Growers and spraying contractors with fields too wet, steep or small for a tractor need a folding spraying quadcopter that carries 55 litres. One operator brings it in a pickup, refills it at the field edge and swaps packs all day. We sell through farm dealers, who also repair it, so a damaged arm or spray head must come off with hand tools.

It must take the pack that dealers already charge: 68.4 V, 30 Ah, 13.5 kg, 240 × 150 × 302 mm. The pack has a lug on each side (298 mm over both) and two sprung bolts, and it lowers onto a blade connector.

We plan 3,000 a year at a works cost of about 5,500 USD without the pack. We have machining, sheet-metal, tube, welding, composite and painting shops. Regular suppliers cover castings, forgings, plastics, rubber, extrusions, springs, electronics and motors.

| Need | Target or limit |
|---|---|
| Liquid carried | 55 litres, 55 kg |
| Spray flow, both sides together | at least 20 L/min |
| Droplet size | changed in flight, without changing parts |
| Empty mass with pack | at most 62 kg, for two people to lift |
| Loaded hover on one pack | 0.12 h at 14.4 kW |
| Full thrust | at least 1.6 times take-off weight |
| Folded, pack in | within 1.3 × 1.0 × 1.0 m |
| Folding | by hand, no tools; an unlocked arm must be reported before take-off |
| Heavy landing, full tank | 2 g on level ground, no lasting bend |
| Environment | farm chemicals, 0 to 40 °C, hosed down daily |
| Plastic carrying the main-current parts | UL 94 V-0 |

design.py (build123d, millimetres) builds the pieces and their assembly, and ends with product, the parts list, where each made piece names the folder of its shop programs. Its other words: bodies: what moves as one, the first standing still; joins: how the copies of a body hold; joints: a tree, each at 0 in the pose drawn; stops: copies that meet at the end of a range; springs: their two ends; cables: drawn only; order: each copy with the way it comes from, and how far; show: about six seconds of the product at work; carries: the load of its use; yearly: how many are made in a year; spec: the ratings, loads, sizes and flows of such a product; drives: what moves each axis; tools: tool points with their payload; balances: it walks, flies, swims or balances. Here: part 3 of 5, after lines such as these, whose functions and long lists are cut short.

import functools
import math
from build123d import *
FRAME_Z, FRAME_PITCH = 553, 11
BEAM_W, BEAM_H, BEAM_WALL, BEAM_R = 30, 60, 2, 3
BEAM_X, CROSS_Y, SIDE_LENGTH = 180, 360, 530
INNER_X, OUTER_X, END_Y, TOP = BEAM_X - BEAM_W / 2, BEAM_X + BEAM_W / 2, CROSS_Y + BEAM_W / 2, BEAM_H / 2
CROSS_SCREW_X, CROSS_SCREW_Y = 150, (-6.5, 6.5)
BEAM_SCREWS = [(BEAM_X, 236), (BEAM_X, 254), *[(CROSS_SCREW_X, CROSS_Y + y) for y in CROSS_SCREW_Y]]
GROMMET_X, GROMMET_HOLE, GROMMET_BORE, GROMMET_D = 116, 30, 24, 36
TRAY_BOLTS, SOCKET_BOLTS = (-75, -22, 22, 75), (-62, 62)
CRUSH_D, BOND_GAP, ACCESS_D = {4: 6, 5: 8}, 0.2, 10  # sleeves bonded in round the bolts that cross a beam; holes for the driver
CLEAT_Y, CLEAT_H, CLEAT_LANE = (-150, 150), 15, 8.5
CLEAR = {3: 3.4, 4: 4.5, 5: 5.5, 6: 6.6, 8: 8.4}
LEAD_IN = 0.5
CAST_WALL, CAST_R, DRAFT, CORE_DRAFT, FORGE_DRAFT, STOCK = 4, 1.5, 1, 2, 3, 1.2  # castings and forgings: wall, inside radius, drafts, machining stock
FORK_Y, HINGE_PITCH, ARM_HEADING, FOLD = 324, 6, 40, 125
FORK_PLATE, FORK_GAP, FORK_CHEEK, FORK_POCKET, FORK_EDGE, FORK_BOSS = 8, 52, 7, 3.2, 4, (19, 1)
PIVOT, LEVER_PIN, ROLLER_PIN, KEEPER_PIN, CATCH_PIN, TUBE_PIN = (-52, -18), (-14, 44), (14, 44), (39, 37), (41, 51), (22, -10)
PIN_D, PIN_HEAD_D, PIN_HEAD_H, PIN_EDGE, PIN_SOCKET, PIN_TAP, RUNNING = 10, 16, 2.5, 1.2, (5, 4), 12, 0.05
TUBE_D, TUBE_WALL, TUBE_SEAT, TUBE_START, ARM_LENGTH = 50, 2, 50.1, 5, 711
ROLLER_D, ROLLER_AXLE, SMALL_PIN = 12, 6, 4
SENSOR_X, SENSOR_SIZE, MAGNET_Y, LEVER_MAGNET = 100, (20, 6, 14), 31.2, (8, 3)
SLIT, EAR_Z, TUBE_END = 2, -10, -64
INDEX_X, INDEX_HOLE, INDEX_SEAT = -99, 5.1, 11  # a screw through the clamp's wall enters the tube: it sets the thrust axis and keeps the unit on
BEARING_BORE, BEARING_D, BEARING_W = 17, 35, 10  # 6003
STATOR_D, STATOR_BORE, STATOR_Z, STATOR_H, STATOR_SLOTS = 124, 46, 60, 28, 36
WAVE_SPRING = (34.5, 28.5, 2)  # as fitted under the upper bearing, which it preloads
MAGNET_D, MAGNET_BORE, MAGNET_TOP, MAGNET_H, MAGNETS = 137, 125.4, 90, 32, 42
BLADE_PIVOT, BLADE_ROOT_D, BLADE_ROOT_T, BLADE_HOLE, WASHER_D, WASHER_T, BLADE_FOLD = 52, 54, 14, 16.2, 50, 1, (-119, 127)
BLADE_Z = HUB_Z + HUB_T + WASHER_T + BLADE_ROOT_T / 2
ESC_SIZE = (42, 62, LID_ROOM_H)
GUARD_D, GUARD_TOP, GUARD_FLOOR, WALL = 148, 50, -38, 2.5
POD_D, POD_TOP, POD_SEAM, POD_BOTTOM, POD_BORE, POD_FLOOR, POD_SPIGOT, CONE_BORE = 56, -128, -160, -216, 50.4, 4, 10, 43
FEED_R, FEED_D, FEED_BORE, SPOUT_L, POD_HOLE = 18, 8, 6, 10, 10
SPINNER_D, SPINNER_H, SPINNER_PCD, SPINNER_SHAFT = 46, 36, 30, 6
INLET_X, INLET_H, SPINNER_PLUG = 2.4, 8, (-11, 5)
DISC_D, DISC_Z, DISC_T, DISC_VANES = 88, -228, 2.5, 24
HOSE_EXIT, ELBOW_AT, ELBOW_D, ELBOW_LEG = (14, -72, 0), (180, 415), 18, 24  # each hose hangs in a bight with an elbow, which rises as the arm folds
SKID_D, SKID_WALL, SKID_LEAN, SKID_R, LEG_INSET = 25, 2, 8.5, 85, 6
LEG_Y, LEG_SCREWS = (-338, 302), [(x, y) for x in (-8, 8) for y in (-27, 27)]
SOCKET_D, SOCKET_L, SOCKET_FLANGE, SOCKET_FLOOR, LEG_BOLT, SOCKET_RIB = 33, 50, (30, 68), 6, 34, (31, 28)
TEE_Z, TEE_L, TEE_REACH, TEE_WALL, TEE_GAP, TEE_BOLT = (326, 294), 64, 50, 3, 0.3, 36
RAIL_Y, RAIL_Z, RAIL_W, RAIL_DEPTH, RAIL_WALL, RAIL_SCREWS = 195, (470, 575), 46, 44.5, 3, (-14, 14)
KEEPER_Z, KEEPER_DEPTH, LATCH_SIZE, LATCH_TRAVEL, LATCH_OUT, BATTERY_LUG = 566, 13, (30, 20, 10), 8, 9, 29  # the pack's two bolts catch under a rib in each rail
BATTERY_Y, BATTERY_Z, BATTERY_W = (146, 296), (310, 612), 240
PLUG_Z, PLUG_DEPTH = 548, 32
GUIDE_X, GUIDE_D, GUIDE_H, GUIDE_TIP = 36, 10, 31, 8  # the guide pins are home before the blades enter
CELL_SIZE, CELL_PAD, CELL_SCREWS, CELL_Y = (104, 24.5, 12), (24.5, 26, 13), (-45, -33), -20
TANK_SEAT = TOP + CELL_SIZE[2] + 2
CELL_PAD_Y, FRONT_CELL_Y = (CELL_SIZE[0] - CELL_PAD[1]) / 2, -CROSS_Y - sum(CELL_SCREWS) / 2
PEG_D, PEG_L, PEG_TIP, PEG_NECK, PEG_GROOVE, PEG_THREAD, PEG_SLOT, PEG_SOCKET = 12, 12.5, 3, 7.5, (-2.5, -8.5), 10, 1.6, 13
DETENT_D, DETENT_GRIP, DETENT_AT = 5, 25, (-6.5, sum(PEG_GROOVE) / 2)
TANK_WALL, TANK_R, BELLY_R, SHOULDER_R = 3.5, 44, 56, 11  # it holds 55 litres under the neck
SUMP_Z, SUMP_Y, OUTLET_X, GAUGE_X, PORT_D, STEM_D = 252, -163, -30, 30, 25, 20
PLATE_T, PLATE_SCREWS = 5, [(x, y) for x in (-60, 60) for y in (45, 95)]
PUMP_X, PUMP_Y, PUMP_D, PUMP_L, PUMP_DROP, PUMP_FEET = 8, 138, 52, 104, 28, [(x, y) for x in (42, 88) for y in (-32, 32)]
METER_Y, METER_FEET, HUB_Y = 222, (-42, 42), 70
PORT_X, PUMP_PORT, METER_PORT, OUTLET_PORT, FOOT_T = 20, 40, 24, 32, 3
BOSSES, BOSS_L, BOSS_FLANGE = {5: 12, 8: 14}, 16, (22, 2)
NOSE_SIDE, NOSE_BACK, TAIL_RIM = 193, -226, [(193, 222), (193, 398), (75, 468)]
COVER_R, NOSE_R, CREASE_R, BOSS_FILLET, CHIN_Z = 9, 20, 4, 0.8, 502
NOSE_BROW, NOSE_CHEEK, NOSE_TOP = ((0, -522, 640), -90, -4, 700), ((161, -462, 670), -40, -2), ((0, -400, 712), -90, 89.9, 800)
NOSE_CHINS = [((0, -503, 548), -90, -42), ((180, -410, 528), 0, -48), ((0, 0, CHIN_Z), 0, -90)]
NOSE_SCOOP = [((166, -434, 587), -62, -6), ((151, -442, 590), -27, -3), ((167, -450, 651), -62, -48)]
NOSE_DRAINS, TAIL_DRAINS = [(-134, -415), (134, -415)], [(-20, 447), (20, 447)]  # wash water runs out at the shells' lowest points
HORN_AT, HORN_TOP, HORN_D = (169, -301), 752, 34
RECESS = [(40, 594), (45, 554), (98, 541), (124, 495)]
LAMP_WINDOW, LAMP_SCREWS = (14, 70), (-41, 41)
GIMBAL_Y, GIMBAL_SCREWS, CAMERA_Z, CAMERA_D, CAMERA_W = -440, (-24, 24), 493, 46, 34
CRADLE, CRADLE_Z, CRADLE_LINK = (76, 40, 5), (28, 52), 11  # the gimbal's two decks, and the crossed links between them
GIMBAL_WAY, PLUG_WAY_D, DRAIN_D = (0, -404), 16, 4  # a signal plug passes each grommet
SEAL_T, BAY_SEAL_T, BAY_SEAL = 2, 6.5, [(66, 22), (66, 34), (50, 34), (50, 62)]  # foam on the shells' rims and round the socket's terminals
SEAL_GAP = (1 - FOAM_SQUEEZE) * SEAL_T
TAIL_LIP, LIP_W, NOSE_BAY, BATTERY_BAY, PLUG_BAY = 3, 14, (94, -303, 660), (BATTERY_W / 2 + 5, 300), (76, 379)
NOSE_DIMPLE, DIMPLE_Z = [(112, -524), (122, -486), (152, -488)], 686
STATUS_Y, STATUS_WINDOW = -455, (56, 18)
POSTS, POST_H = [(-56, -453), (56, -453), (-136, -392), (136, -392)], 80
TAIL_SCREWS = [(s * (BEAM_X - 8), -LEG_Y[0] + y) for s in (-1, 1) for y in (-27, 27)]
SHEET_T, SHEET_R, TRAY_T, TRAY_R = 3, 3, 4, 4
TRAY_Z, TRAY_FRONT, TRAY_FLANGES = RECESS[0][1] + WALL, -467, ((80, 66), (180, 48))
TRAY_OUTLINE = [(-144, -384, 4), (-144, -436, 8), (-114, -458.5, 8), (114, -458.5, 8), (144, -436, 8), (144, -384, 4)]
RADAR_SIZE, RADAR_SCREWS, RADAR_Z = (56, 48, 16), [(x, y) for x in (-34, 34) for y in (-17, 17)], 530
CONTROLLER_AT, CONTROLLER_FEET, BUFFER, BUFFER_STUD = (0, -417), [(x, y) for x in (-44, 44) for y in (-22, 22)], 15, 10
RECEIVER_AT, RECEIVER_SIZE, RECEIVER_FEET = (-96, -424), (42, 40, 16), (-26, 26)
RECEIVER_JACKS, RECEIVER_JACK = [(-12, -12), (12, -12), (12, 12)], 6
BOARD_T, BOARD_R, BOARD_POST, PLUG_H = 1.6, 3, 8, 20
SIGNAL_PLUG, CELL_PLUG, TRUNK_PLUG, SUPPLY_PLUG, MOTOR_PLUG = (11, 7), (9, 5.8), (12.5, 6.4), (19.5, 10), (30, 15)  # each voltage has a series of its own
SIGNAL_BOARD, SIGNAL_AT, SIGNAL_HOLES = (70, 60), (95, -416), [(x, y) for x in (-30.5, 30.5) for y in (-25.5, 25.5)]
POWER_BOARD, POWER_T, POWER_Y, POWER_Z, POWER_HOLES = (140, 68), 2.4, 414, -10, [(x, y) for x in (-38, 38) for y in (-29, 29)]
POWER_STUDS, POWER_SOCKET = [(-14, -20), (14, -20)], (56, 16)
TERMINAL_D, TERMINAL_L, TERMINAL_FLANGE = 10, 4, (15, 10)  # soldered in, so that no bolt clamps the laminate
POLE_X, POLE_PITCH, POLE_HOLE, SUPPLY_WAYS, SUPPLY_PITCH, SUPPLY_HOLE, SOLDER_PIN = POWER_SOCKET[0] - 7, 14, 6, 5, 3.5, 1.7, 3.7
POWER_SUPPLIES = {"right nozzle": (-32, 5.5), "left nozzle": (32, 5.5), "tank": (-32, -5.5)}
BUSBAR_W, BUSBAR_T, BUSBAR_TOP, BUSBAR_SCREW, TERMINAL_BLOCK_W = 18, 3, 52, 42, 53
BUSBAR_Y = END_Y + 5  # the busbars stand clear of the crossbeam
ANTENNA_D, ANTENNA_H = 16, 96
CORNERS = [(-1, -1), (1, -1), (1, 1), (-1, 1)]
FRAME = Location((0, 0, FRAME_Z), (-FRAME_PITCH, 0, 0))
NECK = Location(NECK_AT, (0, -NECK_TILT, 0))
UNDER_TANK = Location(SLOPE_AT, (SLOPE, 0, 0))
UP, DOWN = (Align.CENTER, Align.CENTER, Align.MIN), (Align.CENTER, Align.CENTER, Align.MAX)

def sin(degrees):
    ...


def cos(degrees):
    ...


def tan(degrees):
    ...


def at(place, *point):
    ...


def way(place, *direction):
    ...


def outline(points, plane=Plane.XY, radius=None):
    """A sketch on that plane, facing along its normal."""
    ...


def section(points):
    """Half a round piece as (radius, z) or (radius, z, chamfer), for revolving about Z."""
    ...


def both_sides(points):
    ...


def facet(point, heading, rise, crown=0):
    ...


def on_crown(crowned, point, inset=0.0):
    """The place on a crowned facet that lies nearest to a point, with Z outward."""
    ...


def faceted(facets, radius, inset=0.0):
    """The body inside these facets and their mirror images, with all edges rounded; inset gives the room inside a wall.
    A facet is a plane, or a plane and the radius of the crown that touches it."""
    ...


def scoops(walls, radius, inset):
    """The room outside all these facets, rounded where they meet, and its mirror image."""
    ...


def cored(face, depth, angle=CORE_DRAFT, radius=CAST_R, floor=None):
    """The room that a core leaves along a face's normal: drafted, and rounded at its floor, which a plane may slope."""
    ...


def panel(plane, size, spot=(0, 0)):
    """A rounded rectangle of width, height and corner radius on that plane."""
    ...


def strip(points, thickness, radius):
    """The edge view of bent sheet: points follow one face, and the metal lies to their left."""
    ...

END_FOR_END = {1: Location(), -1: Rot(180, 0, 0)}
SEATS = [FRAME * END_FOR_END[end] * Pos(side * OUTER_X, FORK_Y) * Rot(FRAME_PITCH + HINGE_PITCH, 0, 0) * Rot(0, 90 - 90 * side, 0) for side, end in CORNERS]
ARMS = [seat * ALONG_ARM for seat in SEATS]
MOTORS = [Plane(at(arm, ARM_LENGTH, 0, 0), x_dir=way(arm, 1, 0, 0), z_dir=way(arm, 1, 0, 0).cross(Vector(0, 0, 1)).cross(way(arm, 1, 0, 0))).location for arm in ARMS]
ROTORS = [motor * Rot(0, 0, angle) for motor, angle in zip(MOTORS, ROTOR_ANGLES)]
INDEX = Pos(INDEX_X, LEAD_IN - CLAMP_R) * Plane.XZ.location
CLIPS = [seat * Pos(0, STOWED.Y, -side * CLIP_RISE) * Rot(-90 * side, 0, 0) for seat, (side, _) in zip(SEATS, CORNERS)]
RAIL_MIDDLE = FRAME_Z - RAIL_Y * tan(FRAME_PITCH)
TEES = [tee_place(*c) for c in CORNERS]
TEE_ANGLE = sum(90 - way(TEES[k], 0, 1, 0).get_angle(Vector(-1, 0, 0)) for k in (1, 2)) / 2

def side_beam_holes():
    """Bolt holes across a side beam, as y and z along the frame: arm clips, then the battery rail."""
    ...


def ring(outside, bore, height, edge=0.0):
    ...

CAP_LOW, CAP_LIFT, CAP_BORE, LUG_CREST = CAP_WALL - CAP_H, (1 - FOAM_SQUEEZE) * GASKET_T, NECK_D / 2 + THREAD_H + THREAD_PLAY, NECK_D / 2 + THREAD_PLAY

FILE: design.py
def make_battery_rail():
    """A channel on the side beam, closed at its foot by the ledge that carries the battery. Y is up."""
    low, high = RAIL_Z
    with BuildPart() as rail:
        extrude(outline([(-RAIL_W / 2, low, 5), (RAIL_W / 2, low, 5), (RAIL_W / 2, high), (-RAIL_W / 2, high)]), RAIL_DEPTH, taper=0.7)
        half = RAIL_W / 2 - RAIL_WALL
        channel = outline([(-half, low + RAIL_WALL), (half, low + RAIL_WALL), (half, high + 9), (-half, high + 9)], Plane.XY.offset(RAIL_DEPTH), 2.2)
        add(cored(-channel, RAIL_DEPTH - RAIL_WALL, 0.7), mode=Mode.SUBTRACT)
        split(bisect_by=facet((0, high, RAIL_DEPTH - 16), 90, 45), keep=Keep.BOTTOM)  # lead-in for the battery
        with BuildSketch(), Locations((0, KEEPER_Z + RAIL_WALL / 2)):
            Rectangle(RAIL_W - RAIL_WALL, RAIL_WALL)
        extrude(amount=KEEPER_DEPTH, taper=0.7)
        with Locations(*[(0, RAIL_MIDDLE + z) for z in RAIL_SCREWS]):
            Hole(CLEAR[4] / 2)
    return rail.part


# Covers

RIM = Plane(FRAME * Pos(0, 0, TOP))
STATUS = on_crown(facet(*NOSE_TOP), (0, STATUS_Y, NOSE_TOP[0][2]), 0.7)
LAMPS = [Plane((side * x, y, z), x_dir=(-sin(heading), side * cos(heading), 0), z_dir=(side * cos(heading) * cos(rise), sin(heading) * cos(rise), sin(rise))).location
         for (x, y, z), heading, rise in NOSE_SCOOP[:1] for side in (-1, 1)]
POST_TOP = TRAY_Z + TRAY_T + POST_H


def nose_side(lean):
    return Plane(at(FRAME, NOSE_SIDE, 0, TOP), z_dir=way(FRAME, cos(lean), 0, sin(lean)))


@functools.cache
def nose_cover_body(inset=0.0):
    facets = [facet(*NOSE_BROW), facet(*NOSE_CHEEK[:2], -NOSE_CHEEK[2]), facet(*NOSE_TOP), nose_side(3), facet(at(FRAME, 0, NOSE_BACK, TOP), 90, 4), facet((0, 0, 560), 0, -90)]
    bay = [facet(NOSE_BAY, -90, -2), facet(NOSE_BAY, -43, -2), facet((0, 0, 0), 90, 0), facet((0, 0, 800), 0, 90), facet((0, 0, 500), 0, -90)]
    with BuildPart() as body:
        add(faceted(facets, NOSE_R, inset))
        add(faceted(bay, NOSE_R, -inset), mode=Mode.SUBTRACT)
        fillet(body.edges(Select.NEW), CREASE_R - inset)
        for side in (-1, 1):
            with BuildSketch(Plane.XY.offset(DIMPLE_Z + NOSE_R)) as dimple:
                add(outline([(side * x, y) for x, y in NOSE_DIMPLE], radius=2))
                offset(amount=5 + inset)
            add(cored(-dimple.sketch.face(), NOSE_R + inset, 10, 1.5 + inset), mode=Mode.SUBTRACT)
            fillet(body.edges(Select.NEW), CREASE_R - inset)
        r = HORN_D / 2 - inset
        for x in (-HORN_AT[0], HORN_AT[0]):
            revolve(Pos(x, HORN_AT[1]) * outline([(0, HORN_TOP - inset), (r, HORN_TOP - inset, 5 - inset), (r + 3, 665), (0, 665)], Plane.XZ), Axis((x, HORN_AT[1], 0), (0, 0, 1)))
            fillet(body.edges(Select.NEW), 1.5 + inset)
    return body.part


def screw_wells(body, seats, high):
    """Bosses under a cover's roof, and the wells in which the screws' heads sink."""
    with BuildPart() as bosses:
        with Locations(*seats):
            Cone(6.6, 6.6 + high * tan(1), high, align=UP)
        add(body, mode=Mode.INTERSECT)
    with BuildPart() as well:
        revolve(section([(0, 0), (CLEAR[4] / 2, 0), (CLEAR[4] / 2, WALL), (4.6, WALL, BOSS_FILLET), (4.6 + high * tan(1), WALL + high), (0, WALL + high)]), Axis.Z)
    with BuildPart() as wells, Locations(*seats):
        add(well.part)
    return bosses.part, wells.part


def notch(half, high, start, length, place=Location()):
    """An opening in a cover's rim, along the frame."""
    with BuildPart() as opening:
        extrude(place * outline(both_sides([(half, high, 3), (half + 2, TOP - 3)]), Plane.XZ.offset(-start)), -length)
    return opening.part


def cell_notch():
    return notch(CELL_SIZE[1] / 2 + 3, TANK_SEAT, -330, 30, FRAME)


def busbar_notch():
    return notch(28, BUSBAR_TOP + 3, END_Y, 15)


def make_nose_cover():
    bosses, wells = screw_wells(nose_cover_body(WALL / 2), [(*p, POST_TOP) for p in POSTS], 30)
    with BuildPart() as cover:
        add(nose_cover_body())
        add(nose_cover_body(WALL), mode=Mode.SUBTRACT)
        split(bisect_by=RIM)
        add(bosses)
        fillet(cover.edges(Select.NEW), BOSS_FILLET)
        add(wells, mode=Mode.SUBTRACT)
        add(cell_notch(), mode=Mode.SUBTRACT)
        with BuildSketch(Plane(STATUS).offset(1)):
            RectangleRounded(*STATUS_WINDOW, 3)
        extrude(amount=-5, taper=4, mode=Mode.SUBTRACT)
    return cover.part


@functools.cache
def nose_shell_body(inset=0.0):
    facets = [facet(*f) for f in (NOSE_BROW, NOSE_CHEEK, *NOSE_CHINS)] + [nose_side(-3), facet((0, -300, 0), 90, 0), facet((0, 0, 730), 0, 90)]
    with BuildSketch(Plane.XZ) as recess:
        add(outline(both_sides([(*RECESS[0], 5), (*RECESS[1], 14), (*RECESS[2], 20), RECESS[3]])))
        if inset:
            offset(amount=inset)
    with BuildPart() as body:
        add(faceted(facets, NOSE_R, inset))
        back = Plane(at(FRAME, 0, -END_Y - inset, 0), z_dir=way(FRAME, 0, 1, 0))
        split(bisect_by=back, keep=Keep.BOTTOM)
        fillet(body.faces().filter_by(back)[0].edges(), COVER_R + 3 - inset)
        extrude(recess.sketch, 600, mode=Mode.SUBTRACT)
        fillet(body.edges(Select.NEW), CREASE_R - inset)
        for scoop in scoops(NOSE_SCOOP, COVER_R, inset):
            add(scoop, mode=Mode.SUBTRACT)
            fillet(body.edges(Select.NEW), CREASE_R - inset)
    return body.part


def lamp_window(plane):
    return outline(both_sides([(LAMP_WINDOW[0] / 2, y * LAMP_WINDOW[1] / 2) for y in (-1, 1)]), plane, 5)


@functools.cache
def nose_shell_moulding():
    with BuildPart() as shell:
        add(nose_shell_body())
        add(nose_shell_body(WALL), mode=Mode.SUBTRACT)
        split(bisect_by=RIM.offset(-SEAL_GAP), keep=Keep.BOTTOM)
        for lamp in LAMPS:
            extrude(lamp_window(Plane(lamp)), 2 * WALL, both=True, mode=Mode.SUBTRACT)
    return shell.part


def nose_shell_holes():
    """Place, spots, diameter and length of each set of holes."""
    back, roof = FRAME * Pos(0, -END_Y) * Rot(-90, 0, 0), Pos(0, 0, TRAY_Z)
    return [(back, [(x, 0) for x in TRAY_BOLTS], CLEAR[4], 10), (back, [(-GROMMET_X, 0), (GROMMET_X, 0)], GROMMET_D + 2, 10),
            (roof, [(x, GIMBAL_Y) for x in GIMBAL_SCREWS], CLEAR[3], 10), (roof, [GIMBAL_WAY], PLUG_WAY_D, 16), (Pos(0, 0, CHIN_Z), NOSE_DRAINS, DRAIN_D, 10),
            *[(lamp, [(0, y) for y in LAMP_SCREWS], CLEAR[3], 10) for lamp in LAMPS]]


def make_nose_shell():
    with BuildPart() as shell:
        add(nose_shell_moulding())
        for place, spots, d, length in nose_shell_holes():
            with Locations(place), Locations(*spots):
                Cylinder(d / 2, length, mode=Mode.SUBTRACT)
    return shell.part


def tail_walls(leans):
    """The tail's side, corner and rear facets, along the frame."""
    rim = TAIL_RIM + [(-TAIL_RIM[2][0], TAIL_RIM[2][1])]
    return [facet((*a, TOP), math.degrees(math.atan2(a[0] - b[0], b[1] - a[1])), lean) for a, b, lean in zip(rim, rim[1:], leans)]


@functools.cache
def tail_cover_body(inset=0.0):
    roof = [facet((0, 222, 100), 90, 86), facet((0, 400, 88), 90, 74)]
    facets = tail_walls((4, 14, 16)) + [facet((0, TAIL_RIM[0][1], TOP), -90, 3), *roof, facet((188, 300, 82), 8, 55), facet((0, 0, 0), 0, -90)]
    crest = (PLUG_BAY[0] + LIP_W, PLUG_BAY[1] + LIP_W, 90)
    lip = [facet(crest, 0, 45), facet(crest, 90, 45), roof[0].offset(TAIL_LIP), facet((0, 280, 0), -90, 0), facet((0, 0, 68), 0, -90)]
    with BuildPart() as bays:  # for the battery and for its plug
        with BuildSketch(Plane.XY.offset(4 * TOP)):
            add(outline(both_sides([(BATTERY_BAY[0], 100), BATTERY_BAY, (PLUG_BAY[0], BATTERY_BAY[1]), PLUG_BAY]), radius=COVER_R + 3))
            offset(amount=inset + 3 * TOP * tan(CORE_DRAFT))
        extrude(amount=-5 * TOP, taper=CORE_DRAFT)
    with BuildPart() as body:
        add(faceted(facets, COVER_R, inset))
        add(faceted(lip, COVER_R, inset))
        fillet(body.edges(Select.NEW), CAST_R + inset)
        add(bays.part, mode=Mode.SUBTRACT)
        fillet(body.edges(Select.NEW), CREASE_R - inset)
    return body.part


def make_tail_cover():
    bosses, wells = screw_wells(tail_cover_body(WALL / 2), [(*p, TOP) for p in TAIL_SCREWS], 75)
    with BuildPart() as cover:
        add(tail_cover_body())
        add(tail_cover_body(WALL), mode=Mode.SUBTRACT)
        split(bisect_by=Plane.XY.offset(TOP))
        add(bosses)
        fillet(cover.edges(Select.NEW), BOSS_FILLET)
        add(wells, mode=Mode.SUBTRACT)
        add(busbar_notch(), mode=Mode.SUBTRACT)
    return cover.part


@functools.cache
def tail_shell_body(inset=0.0):
    return faceted(tail_walls((-3, -8, -8)) + [facet((0, 0, -TOP - WALL), 0, -90), facet((0, 0, 80), 0, 90), facet((0, 300, 0), -90, -5)], COVER_R, inset)


def tail_shell_opening():
    """What the rear crossbeam takes out of the shell's front: only the floor runs on under it."""
    with BuildPart() as opening:
        extrude(outline([(END_Y, -TOP), (END_Y + 1.5, TOP + 9), (280, TOP + 9), (280, -TOP - 9), (CROSS_Y - 13, -TOP - 9), (CROSS_Y - 12, -TOP)], Plane.YZ), 250, both=True)
    return opening.part


def make_tail_shell():
    with BuildPart() as shell:
        add(tail_shell_body())
        add(tail_shell_body(WALL), mode=Mode.SUBTRACT)
        split(bisect_by=Plane.XY.offset(TOP - SEAL_GAP), keep=Keep.BOTTOM)
        add(tail_shell_opening(), mode=Mode.SUBTRACT)
        with Locations(*[(x, POWER_Y + y, POWER_Z) for x, y in POWER_HOLES]):
            Cone(3.6, 3.2, POWER_Z + TOP, align=DOWN)
            Cone(1.1, 1.2, 10, align=DOWN, mode=Mode.SUBTRACT)
        with Locations(STERN_WAY):
            Hole(PLUG_WAY_D / 2)
        with Locations(*TAIL_DRAINS):
            Hole(DRAIN_D / 2)
        with Locations(*[(x, CROSS_Y) for x in SOCKET_BOLTS]):
            Hole(CLEAR[5] / 2)
        with BuildSketch(Plane.XY.offset(-TOP)), Locations(*[(side * CROSS_SCREW_X, CROSS_Y + CROSS_SCREW_Y[0]) for side in (-1, 1)]):
            SlotCenterToCenter(4 * CROSS_SCREW_Y[1], 12, 90)  # round the beam screws' heads
        extrude(amount=-2 * WALL, mode=Mode.SUBTRACT)
    return shell.part


def rim_seal(body, rim, end):
    """A foam strip along a shell's rim, as far as the plane end; it is drawn unsqueezed."""
    with BuildPart() as seal:
        add(body())
        add(body(WALL), mode=Mode.SUBTRACT)
        split(bisect_by=rim.offset(-SEAL_GAP))
        split(bisect_by=rim.offset(SEAL_T - SEAL_GAP), keep=Keep.BOTTOM)
        split(bisect_by=end)
    return seal.part


def make_nose_seal():
    return rim_seal(nose_shell_body, RIM, Plane(FRAME * Plane.XZ.offset(END_Y + 2 * WALL).location))


def make_tail_seal():
    return rim_seal(tail_shell_body, Plane.XY.offset(TOP), Plane.ZX.offset(END_Y + SEAL_T))


def make_bay_seal():
    """X across the frame, Y up from the crossbeam's axis."""
    with BuildPart() as seal:
        with BuildSketch():
            add(outline(both_sides(BAY_SEAL), radius=2))
            with Locations((0, (TOP + BUSBAR_TOP) / 2)):
                Rectangle(TERMINAL_BLOCK_W, BUSBAR_TOP - TOP, mode=Mode.SUBTRACT)
        extrude(amount=BAY_SEAL_T)
    return seal.part


# Sheet brackets and boards

def frame_y(along, z):
    """Where a plane across the frame cuts the height z."""
    return (along + (z - FRAME_Z) * sin(FRAME_PITCH)) / cos(FRAME_PITCH)


TRAY_BACK = frame_y(-END_Y - WALL, TRAY_Z)
TRAY_LINE = [(TRAY_FRONT, TRAY_Z + TRAY_FLANGES[0][1]), (TRAY_FRONT, TRAY_Z), (TRAY_BACK, TRAY_Z),
             (TRAY_BACK + TRAY_FLANGES[1][1] * sin(FRAME_PITCH), TRAY_Z + TRAY_FLANGES[1][1] * cos(FRAME_PITCH))]
HANGER_Y = frame_y(BEAM_W / 2 - CROSS_Y, RADAR_Z)
HANGER_LINE = [tuple(at(FRAME, 0, BEAM_W / 2 - CROSS_Y, 12))[1:], (HANGER_Y, RADAR_Z), (HANGER_Y + 66, RADAR_Z)]
STERN_LINE = [(CROSS_Y + 36, -TOP - WALL - 62), (CROSS_Y + 36, -TOP - WALL), (CROSS_Y - 11, -TOP - WALL)]
STERN_WAY = (0, STERN_LINE[0][0] + 10)
RADARS = [Pos(0, TRAY_FRONT, TRAY_Z + 39) * Plane.XZ.location, Pos(0, HANGER_Y + 40, RADAR_Z) * Rot(180, 0, 0),
          FRAME * Pos(0, STERN_LINE[0][0], STERN_LINE[0][1] + 25) * Rot(0, 0, 180) * Plane.XZ.location]
BUSBAR_FOOT = POWER_Z + POWER_T + TERMINAL_FLANGE[1]
BUSBAR_LINE = [(BUSBAR_Y, BUSBAR_TOP), (BUSBAR_Y, BUSBAR_FOOT), (POWER_Y + POWER_STUDS[0][1] + 7, BUSBAR_FOOT)]


TRAY_TAPS = {4: POSTS + [(CONTROLLER_AT[0] + x, CONTROLLER_AT[1] + y) for x, y in CONTROLLER_FEET],
             3: [(SIGNAL_AT[0] + x, SIGNAL_AT[1] + y) for x, y in SIGNAL_HOLES] + [(RECEIVER_AT[0] + x, RECEIVER_AT[1]) for x in RECEIVER_FEET] + [(x, GIMBAL_Y) for x in GIMBAL_SCREWS]}


def make_avionics_tray():
    middle = (TRAY_FRONT + TRAY_BACK) / 2
    with BuildPart() as tray:
        for line, (width, _) in zip((TRAY_LINE[:2] + [(middle, TRAY_Z)], [(middle, TRAY_Z)] + TRAY_LINE[2:]), TRAY_FLANGES):
            extrude(strip(line, TRAY_T, TRAY_R), width / 2, both=True)
        extrude(outline(TRAY_OUTLINE, Plane.XY.offset(TRAY_Z)), TRAY_T)
        for place, spots, d in ((Pos(0, 0, TRAY_Z), TRAY_TAPS[4], 4), (Pos(0, 0, TRAY_Z), TRAY_TAPS[3], 3), (Pos(0, 0, TRAY_Z), [GIMBAL_WAY], PLUG_WAY_D), (RADARS[0], RADAR_SCREWS, 3),
                                (FRAME * Plane.XZ.offset(END_Y + WALL).location, [(x, 0) for x in TRAY_BOLTS], CLEAR[4])):
            with Locations(place), Locations(*spots):
                Cylinder(d / 2, 3 * TRAY_T, mode=Mode.SUBTRACT)
    return tray.part


def radar_bracket(line, width, radar, seat, bolts, d):
    with BuildPart() as bracket:
        extrude(strip(line, SHEET_T, SHEET_R), width / 2, both=True)
        for place, spots, size in ((radar, RADAR_SCREWS, 3), (seat, [(x, 0) for x in bolts], d)):
            with Locations(place), Locations(*spots):
                Cylinder(size / 2, 3 * SHEET_T, mode=Mode.SUBTRACT)
    return bracket.part


def make_terrain_radar_bracket():
    return radar_bracket(HANGER_LINE, 80, RADARS[1], FRAME * Plane.XZ.offset(CROSS_Y - BEAM_W / 2).location, TRAY_BOLTS[1:3], CLEAR[4])


def make_rear_radar_bracket():
    return radar_bracket(STERN_LINE, 144, FRAME.inverse() * RADARS[2], Pos(0, CROSS_Y, -TOP - WALL), SOCKET_BOLTS, CLEAR[5])


def make_busbar():
    with BuildPart() as bar:
        extrude(strip(BUSBAR_LINE, BUSBAR_T, BUSBAR_T), BUSBAR_W / 2, both=True)
        with Locations((0, POWER_Y + POWER_STUDS[0][1], BUSBAR_FOOT), Pos(0, BUSBAR_Y, BUSBAR_SCREW) * Plane.XZ.location):
            Cylinder(CLEAR[6] / 2, 3 * BUSBAR_T, mode=Mode.SUBTRACT)
    return bar.part


def bare_board(size, thickness, holes, more=()):
    with BuildPart() as board:
        with BuildSketch():
            RectangleRounded(*size, BOARD_R)
        extrude(amount=thickness)
        for spot, d in [(p, 3.2) for p in holes] + list(more):
            with Locations(spot):
                Hole(d / 2)
    return board.part


def make_power_board():
    pins = [((side * POLE_X, end * POWER_SOCKET[1] + pole * POLE_PITCH / 2), POLE_HOLE) for side, end in CORNERS for pole in (-1, 1)]
    pins += [((x + (k - SUPPLY_WAYS // 2) * SUPPLY_PITCH, y), SUPPLY_HOLE) for x, y in POWER_SUPPLIES.values() for k in range(SUPPLY_WAYS)]
    return bare_board(POWER_BOARD, POWER_T, POWER_HOLES, pins + [(p, TERMINAL_D) for p in POWER_STUDS])


def make_signal_board():
    return bare_board(SIGNAL_BOARD, BOARD_T, SIGNAL_HOLES)


# Bought parts

CAP_HEAD = {3: 5.5, 4: 7, 5: 8.5, 6: 10, 8: 13}
BUTTON_HEAD = {3: 5.7, 4: 7.6, 5: 9.5, 6: 10.5, 8: 14}
LOCK_NUT = {3: (5.5, 2.4, 4), 4: (7, 3.2, 5), 5: (8, 4.7, 6.2), 6: (10, 5.2, 7), 8: (13, 6.8, 9.2)}
PLAIN_WASHER = 1.6


@functools.cache
def make_screw(name):
    kind, size = name.split()
    d, length = map(float, size.lstrip("M").split("x"))
    if kind == "ISO4762":
        head = [(CAP_HEAD[d] / 2, 0), (CAP_HEAD[d] / 2, d, d / 10)]
    elif kind == "ISO7380":
        r = BUTTON_HEAD[d] / 2
        head = [(r, 0), (r, 0.1 * d), (0.8 * r, 0.35 * d), (0.45 * r, 0.55 * d)]
    else:
        head = [(2.75, 0), (2.75, 2.4, 0.9)]
    top = head[-1][1]
    with BuildPart() as screw:
        revolve(section([(0, -length), (d / 2, -length, 1 if kind == "TAPPING" else min(0.12 * d, 0.6)), (d / 2, 0), *head, (0, top)]), Axis.Z)
        with BuildSketch(Plane.XY.offset(top)):
            RegularPolygon(d * (0.4 if kind == "ISO4762" else 0.31), 6, major_radius=False)
        extrude(amount=-0.55 * top, mode=Mode.SUBTRACT)
    return screw.part


def make_stop_screw():
    with BuildPart() as screw:
        revolve(section([(0, -6), (3, -6, 0.6), (3, 0), (0, 0)]), Axis.Z)
        with BuildSketch():
            RegularPolygon(1.5, 6, major_radius=False)
        extrude(amount=-2.3, mode=Mode.SUBTRACT)
    return screw.part


@functools.cache
def make_lock_nut(d):
    flats, body, high = LOCK_NUT[d]
    with BuildPart() as nut:
        with BuildSketch():
            RegularPolygon(flats / 2, 6, major_radius=False)
        extrude(amount=body)
        Cylinder(0.46 * flats, high, align=UP)
        Hole(d / 2)
    return nut.part


def make_dowel(d, length):
    with BuildPart() as dowel:
        revolve(section([(0, 0), (d / 2, 0, d / 10), (d / 2, length, d / 10), (0, length)]), Axis.Z)
    return dowel.part


def make_standoff(d, high, stud):
    with BuildPart() as standoff:
        with BuildSketch():
            RegularPolygon(LOCK_NUT[d][0] / 2, 6, major_radius=False)
        extrude(amount=high)
        Cylinder(d / 2, stud, align=DOWN)
        with Locations((0, 0, high)):
            Hole(d / 2, 2 * d)
    return standoff.part


def make_damper():
    with BuildPart() as damper:
        Cylinder(BUFFER / 2, BUFFER, align=UP)
        Cylinder(2, BUFFER_STUD, align=DOWN)
        with Locations((0, 0, BUFFER)):
            Hole(2, 6)
    return damper.part

def make_arm_tube(k):
    """The tube of corner k; the index hole makes it a left or a right one."""
    with BuildPart() as tube:
        with BuildSketch(Plane.YZ.offset(TUBE_START)):
            Circle(TUBE_D / 2)
            Circle(TUBE_D / 2 - TUBE_WALL, mode=Mode.SUBTRACT)
        extrude(amount=ARM_LENGTH + TUBE_END - TUBE_START)
        with Locations(TUBE_PIN):
            Hole(ROLLER_AXLE / 2)
        with Locations(ARMS[k].inverse() * MOTORS[k] * INDEX):
            Hole(INDEX_HOLE / 2)
    return tube.part


def make_grommet(outside, hole, bore, panel):
    half, high = panel / 2, panel / 2 + 2
    with BuildPart() as grommet:
        revolve(section([(bore / 2, -high), (outside / 2, -high, 1), (outside / 2, -half), (hole / 2, -half), (hole / 2, half), (outside / 2, half), (outside / 2, high, 1), (bore / 2, high)]), Axis.Z)
    return grommet.part


def make_stator():
    r = STATOR_D / 2
    with BuildPart() as stator:
        with BuildSketch():
            Circle(r - 24)
            Circle(STATOR_BORE / 2, mode=Mode.SUBTRACT)
            with PolarLocations(r - 31.5, 12):
                Circle(4.5, mode=Mode.SUBTRACT)
        extrude(amount=STATOR_H)
        with Locations((0, 0, STATOR_H / 2)):
            with PolarLocations(r - 13.5, STATOR_SLOTS):
                Box(22, 6, STATOR_H + 10)
            with PolarLocations(r - 1.6, STATOR_SLOTS):
                Box(2.8, 8.6, STATOR_H)
    return stator.part


def make_magnet_ring():
    with BuildPart() as magnets:
        with BuildSketch():
            Circle(MAGNET_D / 2 - RUNNING / 2)
            Circle(MAGNET_BORE / 2 + 3, mode=Mode.SUBTRACT)
            with PolarLocations(MAGNET_BORE / 2 + 2, MAGNETS):
                Rectangle(4, 8)
        extrude(amount=-MAGNET_H)
    return magnets.part


def module(size, radius=4, flange=None, holes=(), d=3):
    """A sealed box standing on z = 0, with the flange that it is screwed down by."""
    with BuildPart() as box:
        with BuildSketch():
            RectangleRounded(*size[:2], radius)
        extrude(amount=size[2])
        chamfer(box.edges().group_by(Axis.Z)[-1], radius / 3)
        if flange:
            with BuildSketch():
                RectangleRounded(*flange, radius)
                with Locations(*holes):
                    Circle(CLEAR[d] / 2, mode=Mode.SUBTRACT)
            extrude(amount=FOOT_T)
    return box.part


def make_arm_lamp():
    with BuildPart() as lamp:
        add(module((44, 18, 8), 3))
        Cylinder(3.95, 5, align=DOWN)
    return lamp.part


def make_head_lamp():
    with BuildPart() as lamp:
        with BuildSketch(Plane.XY.offset(-WALL)):
            RectangleRounded(LAMP_WINDOW[0] + 2, 2 * LAMP_SCREWS[1] + 10, 4)
        extrude(amount=-10)
        with BuildSketch():
            RectangleRounded(LAMP_WINDOW[0] - 0.6, LAMP_WINDOW[1] - 0.6, 5)
        extrude(amount=-WALL)
        with GridLocations(0, 40, 1, 2):
            Cone(5.5, 3.5, 2, align=UP)
        with Locations(*[(0, y, -WALL) for y in LAMP_SCREWS]):
            Hole(1.5, 8)
    return lamp.part


def make_status_lamp():
    with BuildPart() as lamp:
        with BuildSketch(Plane.XY.offset(-WALL)):
            RectangleRounded(STATUS_WINDOW[0] + 8, STATUS_WINDOW[1] + 8, 4)
        extrude(amount=-6)
        with BuildSketch():
            RectangleRounded(STATUS_WINDOW[0] - 1, STATUS_WINDOW[1] - 1, 3)
        extrude(amount=-WALL)
    return lamp.part


def make_flight_controller():
    with BuildPart() as unit:
        add(module((76, 58, 22), 4, (100, 58), CONTROLLER_FEET, 4))
        with Locations((0, 0, 22)), GridLocations(6, 0, 11, 1):
            Box(2, 46, 5, align=UP)
        with Locations(Plane.YZ), Locations((-9, 13), (9, 13)):
            Cylinder(4, 86)
        with Locations((-20, 26), (20, 26)):
            Cylinder(2.5, 28, align=UP)
    return unit.part


def make_load_cell():
    length, width, high = CELL_SIZE
    with BuildPart() as cell:
        extrude(outline([(-length / 2, 0), (-24, 0), (-24, 1), (length / 2, 1), (length / 2, high), (-length / 2, high)], Plane.YZ), width / 2, both=True)
        with Locations((0, CELL_PAD_Y, TANK_SEAT - TOP)):
            Box(*CELL_PAD, align=DOWN)
            Hole(PEG_SOCKET / 2)
            with Locations(Pos(0, *DETENT_AT) * Plane.YZ.location):
                Hole((DETENT_D + 0.2) / 2)
        with BuildSketch(Plane.YZ), Locations((2, 6.5)):
            SlotOverall(34, 6)
        extrude(amount=width, both=True, mode=Mode.SUBTRACT)
        with Locations(*[(0, y) for y in CELL_SCREWS]):
            Hole(2.5)
    return cell.part


PLUG_Y = at(FRAME, 0, CROSS_Y, TOP).Y
LATCHES = [Pos(0, RAIL_Y, KEEPER_Z - 0.3 - LATCH_SIZE[2] / 2) * Rot(0, 0, turn) * Pos(BATTERY_W / 2 + BATTERY_LUG + LATCH_OUT - LATCH_SIZE[0], 0) for turn in (180, 0)]
AHEAD = (Align.MIN, Align.CENTER, Align.CENTER)


def make_battery_latch():
    """A sprung bolt of the pack, ramped underneath; the trigger in the pack's handle draws both in."""
    length, width, high = LATCH_SIZE
    with BuildPart() as latch:
        extrude(outline([(0, -high / 2), (length - 7, -high / 2), (length, high / 2 - 1), (length, high / 2), (0, high / 2)], Plane.XZ), width / 2, both=True)
        Box(4, width + 4, high, align=AHEAD)
    return latch.part


def latch_way():
    length, width, high = LATCH_SIZE
    with BuildPart() as room, Locations((-LATCH_TRAVEL, 0)):
        Box(length + LATCH_TRAVEL, width + 0.2, high + 0.2, align=AHEAD)
        Box(4 + LATCH_TRAVEL, width + 4.2, high + 0.2, align=AHEAD)
    return room.part


def make_battery():
    (front, back), (low, high) = BATTERY_Y, BATTERY_Z
    with BuildPart() as battery:
        with BuildSketch(Plane.XY.offset(low)), Locations((0, (front + back) / 2)):
            RectangleRounded(BATTERY_W, back - front, 12)
        extrude(amount=high - low)
        chamfer(battery.edges().group_by(Axis.Z)[-1] + battery.edges().group_by(Axis.Z)[0], 5)
        extrude(outline([(back - 10, PLUG_Z), (PLUG_Y + 16, PLUG_Z), (PLUG_Y + 16, high - 22, 8), (back + 30, high - 6), (back - 10, high - 6)], Plane.YZ), 66, both=True)
        with BuildSketch(Plane.YZ), Locations((RAIL_Y, RAIL_Z[0] + RAIL_WALL + 0.3)):
            RectangleRounded(RAIL_W - 2 * RAIL_WALL - 1.6, 110, 4, align=(Align.CENTER, Align.MIN))
        extrude(amount=BATTERY_W / 2 + BATTERY_LUG, both=True)
        with Locations(*LATCHES):
            add(latch_way(), mode=Mode.SUBTRACT)
        with Locations((0, (front + back) / 2, high)):
            with GridLocations(0, 62, 1, 2):
                Box(120, 38, 36, align=DOWN, mode=Mode.SUBTRACT)
            with Locations((0, 0, -14)):
                Box(120, 30, 22, align=DOWN, mode=Mode.SUBTRACT)  # under the handle
        with Locations((0, (front + back) / 2, low + 25)), GridLocations(BATTERY_W, 20, 2, 5):
            Box(5, 8, 120, align=UP, mode=Mode.SUBTRACT)
        with Locations((0, PLUG_Y + 3, PLUG_Z)):
            Box(2 * GUIDE_X + GUIDE_D + 2, 16, PLUG_DEPTH, align=UP, mode=Mode.SUBTRACT)
        with Locations((88, (front + back) / 2, high)):
            Cylinder(9, 1.5, align=UP)  # main switch
    return battery.part


PLUG_FACE = FRAME.inverse() * Pos(0, PLUG_Y + 3, PLUG_Z)


def make_socket_contact():
    with BuildPart() as contact:
        with Locations((0, CROSS_Y, TOP + 4)):
            Box(BUSBAR_W + 2, BEAM_W - 6, 40, align=UP)
        with Locations((0, BUSBAR_Y - 5, BUSBAR_SCREW)):
            Box(BUSBAR_W + 2, 10, 16)
        split(bisect_by=Plane(PLUG_FACE).offset(-2), keep=Keep.BOTTOM)
        with Locations(PLUG_FACE * Pos(0, 0, -2)), GridLocations(6, 0, 4, 1):
            Box(2, 15, 22, align=UP)
        with Locations(Plane.XZ.offset(-BUSBAR_Y)), Locations((0, BUSBAR_SCREW)):
            Hole(3, 12)
    return contact.part


def make_battery_socket():
    contact = make_socket_contact()
    with BuildPart() as socket:
        with Locations((0, CROSS_Y, TOP)):
            Box(140, BEAM_W, 6, align=UP)
            Box(100, BEAM_W, 50, align=UP)
            with Locations(*[(x, 0) for x in SOCKET_BOLTS]):
                Hole(CLEAR[5] / 2)
        with Locations((0, BUSBAR_Y - 5, TOP)):
            Box(TERMINAL_BLOCK_W, 10, BUSBAR_TOP - TOP, align=UP)
        split(bisect_by=Plane(PLUG_FACE).offset(-1), keep=Keep.BOTTOM)  # the rails carry the battery, not the socket
        with Locations(PLUG_FACE * Pos(0, 0, -1)), GridLocations(2 * GUIDE_X, 0, 2, 1):
            Cylinder(GUIDE_D / 2, GUIDE_H - GUIDE_TIP, align=UP)
            with Locations((0, 0, GUIDE_H)):
                Cone(GUIDE_D / 2, 1, GUIDE_TIP, align=DOWN)
        with Locations(*[(x, 0) for x, _ in POWER_STUDS]):
            add(contact, mode=Mode.SUBTRACT)
            with Locations(Plane.XZ.offset(-BUSBAR_Y)), Locations((0, BUSBAR_SCREW)):
                Hole(3, 12)
    return socket.part


def make_plug(width, depth):
    """A keyed wire-to-board plug, standing in its socket."""
    with BuildPart() as plug:
        Box(width, depth, PLUG_H - 7, align=UP)
        Box(width - 1.4, depth - 1, PLUG_H, align=UP)
        with Locations((0, depth / 2)):
            Box(3, 1.4, PLUG_H - 2, align=UP)
    return plug.part


def make_supply_plug():
    with BuildPart() as plug:
        add(make_plug(*SUPPLY_PLUG))
        with GridLocations(SUPPLY_PITCH, 0, SUPPLY_WAYS, 1):
            Box(1.14, 1.14, SOLDER_PIN, align=DOWN)
    return plug.part


def make_board_terminal():
    r, (flange, high) = TERMINAL_D / 2 - RUNNING, TERMINAL_FLANGE
    with BuildPart() as terminal:
        revolve(section([(0, 0), (0, -TERMINAL_L), (r, -TERMINAL_L, LEAD_IN), (r, 0), (flange / 2, 0), (flange / 2, high), (3, high), (3, 0)]), Axis.Z)
    return terminal.part


def make_motor_plug():
    width, top = MOTOR_PLUG
    with BuildPart() as plug:
        for start, length, half, low, high in ((-13, 27, width / 2, 0, top), (14, 18, width / 2 - 0.5, 0.5, top - 0.5)):
            extrude(outline([(-half, low), (half, low, 3), (half, high, 3), (-half, high)], Plane.YZ.offset(start)), length)
        with Locations((POLE_X - POWER_SOCKET[0], 0)), GridLocations(0, POLE_PITCH, 1, 2):
            Cylinder(POLE_HOLE / 2 - 0.05, SOLDER_PIN, align=DOWN)
    return plug.part


def make_gimbal():
    """Origin on the tilt axis. The yoke hangs from the drive's case by a cradle of crossed links and rubber balls."""
    top, (low, high), cheek = RECESS[0][1] - CAMERA_Z, CRADLE_Z, CAMERA_W / 2 + 0.5
    with BuildSketch() as links:
        for side in (-1, 1):
            SlotCenterPoint((0, (low + high) / 2), (side * CRADLE_LINK, high), 4.5)
        with Locations((0, (low + high) / 2), *[(side * CRADLE_LINK, z) for side in (-1, 1) for z in CRADLE_Z]):
            Circle(3.8)
    with BuildSketch() as crank:
        Circle(9)
        for end in (0, low - 2):
            SlotCenterPoint((8, (end + 15) / 2), (16, 15), 9)
    with BuildPart() as gimbal:
        with Locations(Pos(0, 0, top) * Rot(180, 0, 0)):
            add(module((36, 40, top - high), 8, (60, 40), [(x, 0) for x in GIMBAL_SCREWS]))
        extrude(outline([(-10, top - 8), (-38, top - 8, 5), (-38, 40, 9), (-24, low + 4, 3), (-21, high), (-10, high)], Plane.YZ), 13, both=True)
        for z in CRADLE_Z:
            extrude(panel(Plane.XY.offset(z), CRADLE), FOOT_T / 2, both=True)
        with Locations((0, 0, (low + high) / 2)), GridLocations(48, 22, 2, 2):
            Cylinder(3.5, high - low)
            Sphere(7.5)
        for side in (-1, 1):
            extrude(Plane.YZ.offset(side * (CRADLE[0] / 2 + 1)) * links.sketch, 1.5, both=True)
            extrude(Plane.YZ.offset(side * (cheek + 2)) * crank.sketch, 2, both=True)
        with Locations(Plane.YZ.offset(cheek)):
            Cone(12, 10.5, 10, align=UP)  # the tilt servo
        Cylinder(4.05, CAMERA_W + 8, rotation=(0, 90, 0), mode=Mode.SUBTRACT)
    return gimbal.part


def make_camera():
    r = CAMERA_D / 2
    with BuildPart() as camera:
        Sphere(r, rotation=(0, 90, 0))
        Box(CAMERA_W, 2 * CAMERA_D, 2 * CAMERA_D, mode=Mode.INTERSECT)
        Cylinder(4, CAMERA_W + 7.6, rotation=(0, 90, 0))
        revolve(Rot(90, 0, 0) * section([(0, 0), (12, 0), (12, r + 2, 1), (9, r + 2), (8, r + 0.5), (0, r + 0.5)]), Axis.Y)
    return camera.part


def make_nozzle_motor():
    """The liquid enters on top, passes the anti-drip valve, cools the case and leaves by a spout over the disc."""
    level, shaft = SPINNER_H - 4, SPINNER_SHAFT / 2 + 0.05
    with BuildPart() as case:
        revolve(section([(0, SPINNER_H), (SPINNER_D / 2, SPINNER_H, 1), (SPINNER_D / 2, 0), (shaft, 0), (shaft, 7), (13, 7), (13, 27), (0, 27)]), Axis.Z)
        for x, z, d, high in ((INLET_X, SPINNER_H, 16, INLET_H), (SPINNER_PLUG[0], SPINNER_H, 10, SPINNER_PLUG[1]), (FEED_R, -SPOUT_L, FEED_D, SPOUT_L)):
            with Locations((x, 0, z)):
                Cylinder(d / 2, high, align=UP)
        for x, align in ((INLET_X, UP), (FEED_R, DOWN)):
            with Locations((x, 0, level)):
                Cylinder(FEED_BORE / 2, SPINNER_H + SPOUT_L, align=align, mode=Mode.SUBTRACT)
        with BuildSketch(Plane.XY.offset(level)), Locations(((INLET_X + FEED_R) / 2, 0)):
            SlotCenterToCenter(FEED_R - INLET_X, FEED_BORE)
        extrude(amount=FEED_BORE / 2, both=True, mode=Mode.SUBTRACT)
        with PolarLocations(SPINNER_PCD / 2, 2, 90):
            Hole(1.5, 5.5)
    return case.part


DISC_DROP = DISC_Z - POD_BOTTOM - POD_FLOOR


def make_nozzle_rotor():
    end = DISC_DROP - DISC_T
    with BuildPart() as rotor:
        revolve(section([(0, 26.9), (12.6, 26.9), (12.6, 7.1), (SPINNER_SHAFT / 2, 7.1), (SPINNER_SHAFT / 2, end), (0, end)]), Axis.Z)
        with Locations((0, 0, end)):
            Hole(1.5, 9)
            with GridLocations(2 * SPINNER_SHAFT - 1, 0, 2, 1):
                Box(SPINNER_SHAFT, SPINNER_SHAFT, DISC_T + 4, align=UP, mode=Mode.SUBTRACT)
    return rotor.part


def make_hose_elbow():
    """Its legs run along X and Z."""
    with BuildPart() as elbow:
        Box(ELBOW_D, ELBOW_D, ELBOW_D)
        fillet(elbow.edges(), 3)
        with Locations(Plane.XY, Plane.YZ):
            Cylinder(ELBOW_D / 2 - 0.5, ELBOW_LEG, align=UP)
            Cylinder(4, ELBOW_LEG, align=UP, mode=Mode.SUBTRACT)
    return elbow.part


PUMP_AXIS = Pos(0, 0, -PUMP_DROP) * Plane.YZ.location


def make_pump():
    """Its foot lies on z = 0; the head is at x = 0 and the motor outboard."""
    with BuildPart() as pump:
        with Locations(PUMP_AXIS):
            Cylinder(PUMP_D / 2, 28, align=UP)
            Cylinder(PUMP_D / 2 - 3, PUMP_L, align=UP)
            with Locations(*[(0, 0, z) for z in range(40, PUMP_L, 10)]):
                Cylinder(PUMP_D / 2 - 1.5, 4)
        with Locations((65, 0)):
            Box(60, 74, FOOT_T, align=DOWN)
            Box(56, 20, 10, align=DOWN)
        with Locations(*PUMP_FEET):
            Hole(CLEAR[4] / 2)
        with Locations(Pos(PORT_X - PUMP_X, 0, -PUMP_DROP) * Plane.XZ.location):
            Cylinder(5, 2 * PUMP_PORT)
            Hole(4)
        with Locations(PUMP_AXIS * Pos(0, 0, 4)):
            Cylinder(21, 16, align=UP, mode=Mode.SUBTRACT)
            Cylinder(4.05, 90, align=UP, mode=Mode.SUBTRACT)
            with Locations((0, 0, 36)):
                Cylinder(12.5, 44, align=UP, mode=Mode.SUBTRACT)
    return pump.part


def make_impeller():
    with BuildPart() as impeller:
        revolve(section([(0, 8), (4, 8), (4, 17.5), (19, 17.5), (19, 19.9), (4, 19.9), (4, 40.1), (12, 40.1), (12, 83), (4, 83), (4, 93), (0, 93)]), Axis.Z)
        with Locations((0, 0, 8)), PolarLocations(12, 6):
            Box(12, 1.6, 10, rotation=(0, 0, 30), align=UP)
    return impeller.part


def make_flowmeter():
    with BuildPart() as meter:
        add(module((70, 32, 39), 4, (96, 32), [(x, 0) for x in METER_FEET], 4))
        with Locations(Plane.XZ), Locations((-PORT_X, PUMP_DROP), (PORT_X, PUMP_DROP)):
            Cylinder(4.5, 2 * METER_PORT)
            Hole(3.5)
    return meter.part


def make_port_bush():
    with BuildPart() as bush:
        revolve(section([(STEM_D / 2, -2), (16, -2), (16, 0), (PORT_D / 2 + 0.4, 0), (PORT_D / 2 + 0.4, TANK_WALL + 0.5), (PORT_D / 2 + 1.2, TANK_WALL + 0.5),
                         (PORT_D / 2 - 0.5, 8), (STEM_D / 2, 8)]), Axis.Z)
    return bush.part


STEM = [(STEM_D / 2, -2), (STEM_D / 2, 8), (STEM_D / 2 + 0.6, 8), (STEM_D / 2 - 0.4, 12)]  # its barb catches behind the port bush


def make_outlet_filter():
    """A strainer with two barbs and a drain cap."""
    with BuildPart() as outlet:
        revolve(section([(0, -21), (21, -21, 2), (21, -2), *STEM, (8, 12), (8, -5), (17, -5), (17, -18), (0, -18)]), Axis.Z)
        with Locations(Plane.XZ.offset(-OUTLET_PORT)), Locations((-9, -11.5), (9, -11.5)):
            Cylinder(5, OUTLET_PORT - 14, align=UP)
            Cylinder(4, OUTLET_PORT, align=UP, mode=Mode.SUBTRACT)
    return outlet.part


def make_level_gauge():
    with BuildPart() as gauge:
        revolve(section([(0, -14), (15, -14, 2), (15, -2), *STEM, (4, 12), (4, 380), (0, 380)]), Axis.Z)
    return gauge.part


def make_antenna():
    with BuildPart() as antenna:
        revolve(section([(0, -8), (2, -8), (2, 0), (4, 0), (4, 46), (ANTENNA_D / 2, 50), (ANTENNA_D / 2, ANTENNA_H, 2), (0, ANTENNA_H)]), Axis.Z)
    return antenna.part


def make_cable_cleat():
    with BuildPart() as cleat:
        Box(BEAM_W - 1, 12, CLEAT_H, align=UP)
        with GridLocations(2 * CLEAT_LANE, 0, 2, 1):
            Box(7.5, 12, CLEAT_H - 2.5, align=UP, mode=Mode.SUBTRACT)
        Hole(1.6)
    return cleat.part


def make_tank_boss(d):
    r, (flange, high) = BOSSES[d] / 2, BOSS_FLANGE
    with BuildPart() as boss:
        revolve(section([(0, 0), (flange / 2, 0), (flange / 2, high), (r, high), (r, BOSS_L, 1), (0, BOSS_L)]), Axis.Z)
        Cylinder(d / 2, BOSS_L - 3, align=UP, mode=Mode.SUBTRACT)
    return boss.part


def make_detent_pin():
    r = DETENT_D / 2
    with BuildPart() as pin:
        revolve(section([(0, -DETENT_GRIP - 5), (r, -DETENT_GRIP - 5, 0.8), (r, 0), (4, 0), (4, 2), (r, 2), (r, 8), (4.5, 8), (4.5, 11, 0.8), (0, 11)]), Axis.Z)
        with Locations((0, r - 0.55, -DETENT_GRIP - 1)):
            Sphere(1)
    return pin.part


def make_vent():
    with BuildPart() as vent:
        revolve(section([(0, 4), (9, 4, 1.5), (9, 0), (6.4, 0), (6.4, -3), (7, -3), (5.4, -7), (3.5, -7), (3.5, 2), (0, 2)]), Axis.Z)
    return vent.part


def make_lock_sensor():
    """Potted to the curve of the tube's bore."""
    bore = TUBE_D / 2 - TUBE_WALL
    with BuildPart() as sensor:
        with Locations((0, bore - SENSOR_SIZE[1] / 2)):
            Box(*SENSOR_SIZE)
        Cylinder(bore - RUNNING, SENSOR_SIZE[0], rotation=(0, 90, 0), mode=Mode.INTERSECT)
    return sensor.part


def make_crush_sleeve(d, length):
    return ring(CRUSH_D[d], d + 0.2, length)


def make_disc_spring(outside, bore, thickness, high):
    with BuildPart() as disc:
        revolve(section([(outside / 2, 0), (outside / 2, thickness), (bore / 2, high), (bore / 2, high - thickness)]), Axis.Z)
    return disc.part


def make_washer(d):
    return ring(2 * d, d + 0.4, PLAIN_WASHER)


def make_pin_washer():
    return ring(18, 6.4, 1.6)


def make_disc_washer():
    return ring(9, 3.2, 0.8)


def make_lever_magnet():
    return make_dowel(*LEVER_MAGNET)


def make_bearing_outer_ring():
    return ring(BEARING_D, 22.9, BEARING_W, 0.3)


def make_bearing_inner_ring():
    return ring(22.8, BEARING_BORE, BEARING_W, 0.3)


def make_bearing_spring():
    return ring(*WAVE_SPRING)


def make_speed_controller():
    return module(ESC_SIZE)


def make_cable_hub():
    return module((70, 32, 16), 4, (96, 32), [(x, 0) for x in METER_FEET], 4)


def make_receiver():
    with BuildPart() as receiver:
        add(module(RECEIVER_SIZE, 4, (62, RECEIVER_SIZE[1]), [(x, 0) for x in RECEIVER_FEET]))
        with Locations(*RECEIVER_JACKS):
            Cylinder(3.5, RECEIVER_SIZE[2] + RECEIVER_JACK, align=UP)
    return receiver.part


def make_radar():
    return module(RADAR_SIZE, 5, (78, RADAR_SIZE[1]), RADAR_SCREWS)


# Where every copy lies. Pieces that each corner has are listed corner by corner.

def spread(places, spots, z=0.0):
    return [place * Pos(*spot, z) for place in places for spot in spots]


def circle(pcd, count, start):
    return [(pcd / 2 * cos(start + 360 * k / count), pcd / 2 * sin(start + 360 * k / count)) for k in range(count)]


def turned(places):
    """The same places for a piece that goes in from the other side."""
    return [place * OVER for place in places]


OVER, HERE = Rot(180, 0, 0), [(0, 0)]
BLOCKS = [FRAME * END_FOR_END[end] * Pos(side * BEAM_X, FORK_Y) for side, end in CORNERS]
PINS = [arm * Pos(*spot) * (OVER if way(arm, 0, 0, 1).Z < 0 else Location()) for arm in ARMS for spot in (PIVOT, LEVER_PIN)]
BLADES = [rotor * Rot(0, 0, turn) * Pos(BLADE_PIVOT, 0, BLADE_Z) for rotor in ROTORS for turn in (0, 180)]
NOZZLES = MOTORS[2:]
ELBOWS = [Plane(spot, x_dir=(-side, 0, 0), z_dir=top - spot).location for seat, (side, _) in zip(SEATS[2:], CORNERS[2:])
          for top in [at(seat, *HOSE_EXIT)] for spot in [Vector(top.X, *ELBOW_AT)]]
LEG_TOPS = [FRAME * Pos(side * BEAM_X, LEG_Y[end > 0], -TOP) * Rot(0, 0, 90 - 90 * side) for side, end in CORNERS]
SOCKETS = [top * Pos(-LEG_INSET, 0) * Rot(0, -SKID_LEAN, 0) for top in LEG_TOPS]
LEG_BOLTS = [socket * Pos(0, 0, -LEG_BOLT) * Plane.YZ.location for socket in SOCKETS]
TEE_BOLTS = [(0, 0), (TEE_BOLT * cos(TEE_ANGLE), TEE_BOLT * sin(TEE_ANGLE))]
BARS = [Plane((0, tee.position.Y, tee.position.Z), x_dir=(1, 0, 0), z_dir=way(tee, 0, 0, 1)).location for tee in TEES[1:3]]
CLIP_FEET = [clip * Plane.YZ.location for clip in CLIPS]
FRONT_BEAM = FRAME * Pos(0, -CROSS_Y) * Plane.XZ.location
PLATE = UNDER_TANK * Pos(0, 0, -BOSS_FLANGE[1] - PLATE_T)
PUMPS = [PLATE * Pos(0, PUMP_Y) * Rot(0, 0, turn) * Pos(PUMP_X, 0) for turn in (0, 180)]
POWER = FRAME * Pos(0, POWER_Y, POWER_Z)
TRAY = Pos(0, 0, TRAY_Z + TRAY_T)
SIGNAL = TRAY * Pos(*SIGNAL_AT, BOARD_POST)
CONTROLLER = TRAY * Pos(*CONTROLLER_AT, BUFFER)
CAMERA = Pos(0, GIMBAL_Y, CAMERA_Z)
CAP = NECK * Pos(0, 0, CAP_LIFT)
FORK_FACES = [seat * Plane.YZ.offset(FORK_PLATE).location for seat in SEATS]

PLACES = {
    "Side beam": spread([FRAME], [(-BEAM_X, 0), (BEAM_X, 0)]),
    "Front crossbeam": [FRAME * Pos(0, -CROSS_Y)],
    "Rear crossbeam": [FRAME * Pos(0, CROSS_Y)],
    "Left corner block": BLOCKS[1:3],
    "Right corner block": BLOCKS[::3],
    "Beam screw": [FRAME * Pos(side * x, end * y) * face * Pos(0, 0, TOP) for side, end in CORNERS for face in END_FOR_END.values() for x, y in BEAM_SCREWS],
    "Grommet": [FRAME * Pos(side * GROMMET_X, end * CROSS_Y + wall * (BEAM_W - BEAM_WALL) / 2) * Rot(-90 * wall, 0, 0) for side, end in CORNERS for wall in (-1, 1)],
    "Crush sleeve": spread([FRAME * Plane.YZ.offset(x).location for x in (-BEAM_X, BEAM_X)], side_beam_holes(), -BEAM_W / 2) + spread([FRONT_BEAM], [(x, 0) for x in TRAY_BOLTS], -BEAM_W / 2),
    "Long crush sleeve": spread([FRAME], [(x, CROSS_Y) for x in SOCKET_BOLTS], -TOP),
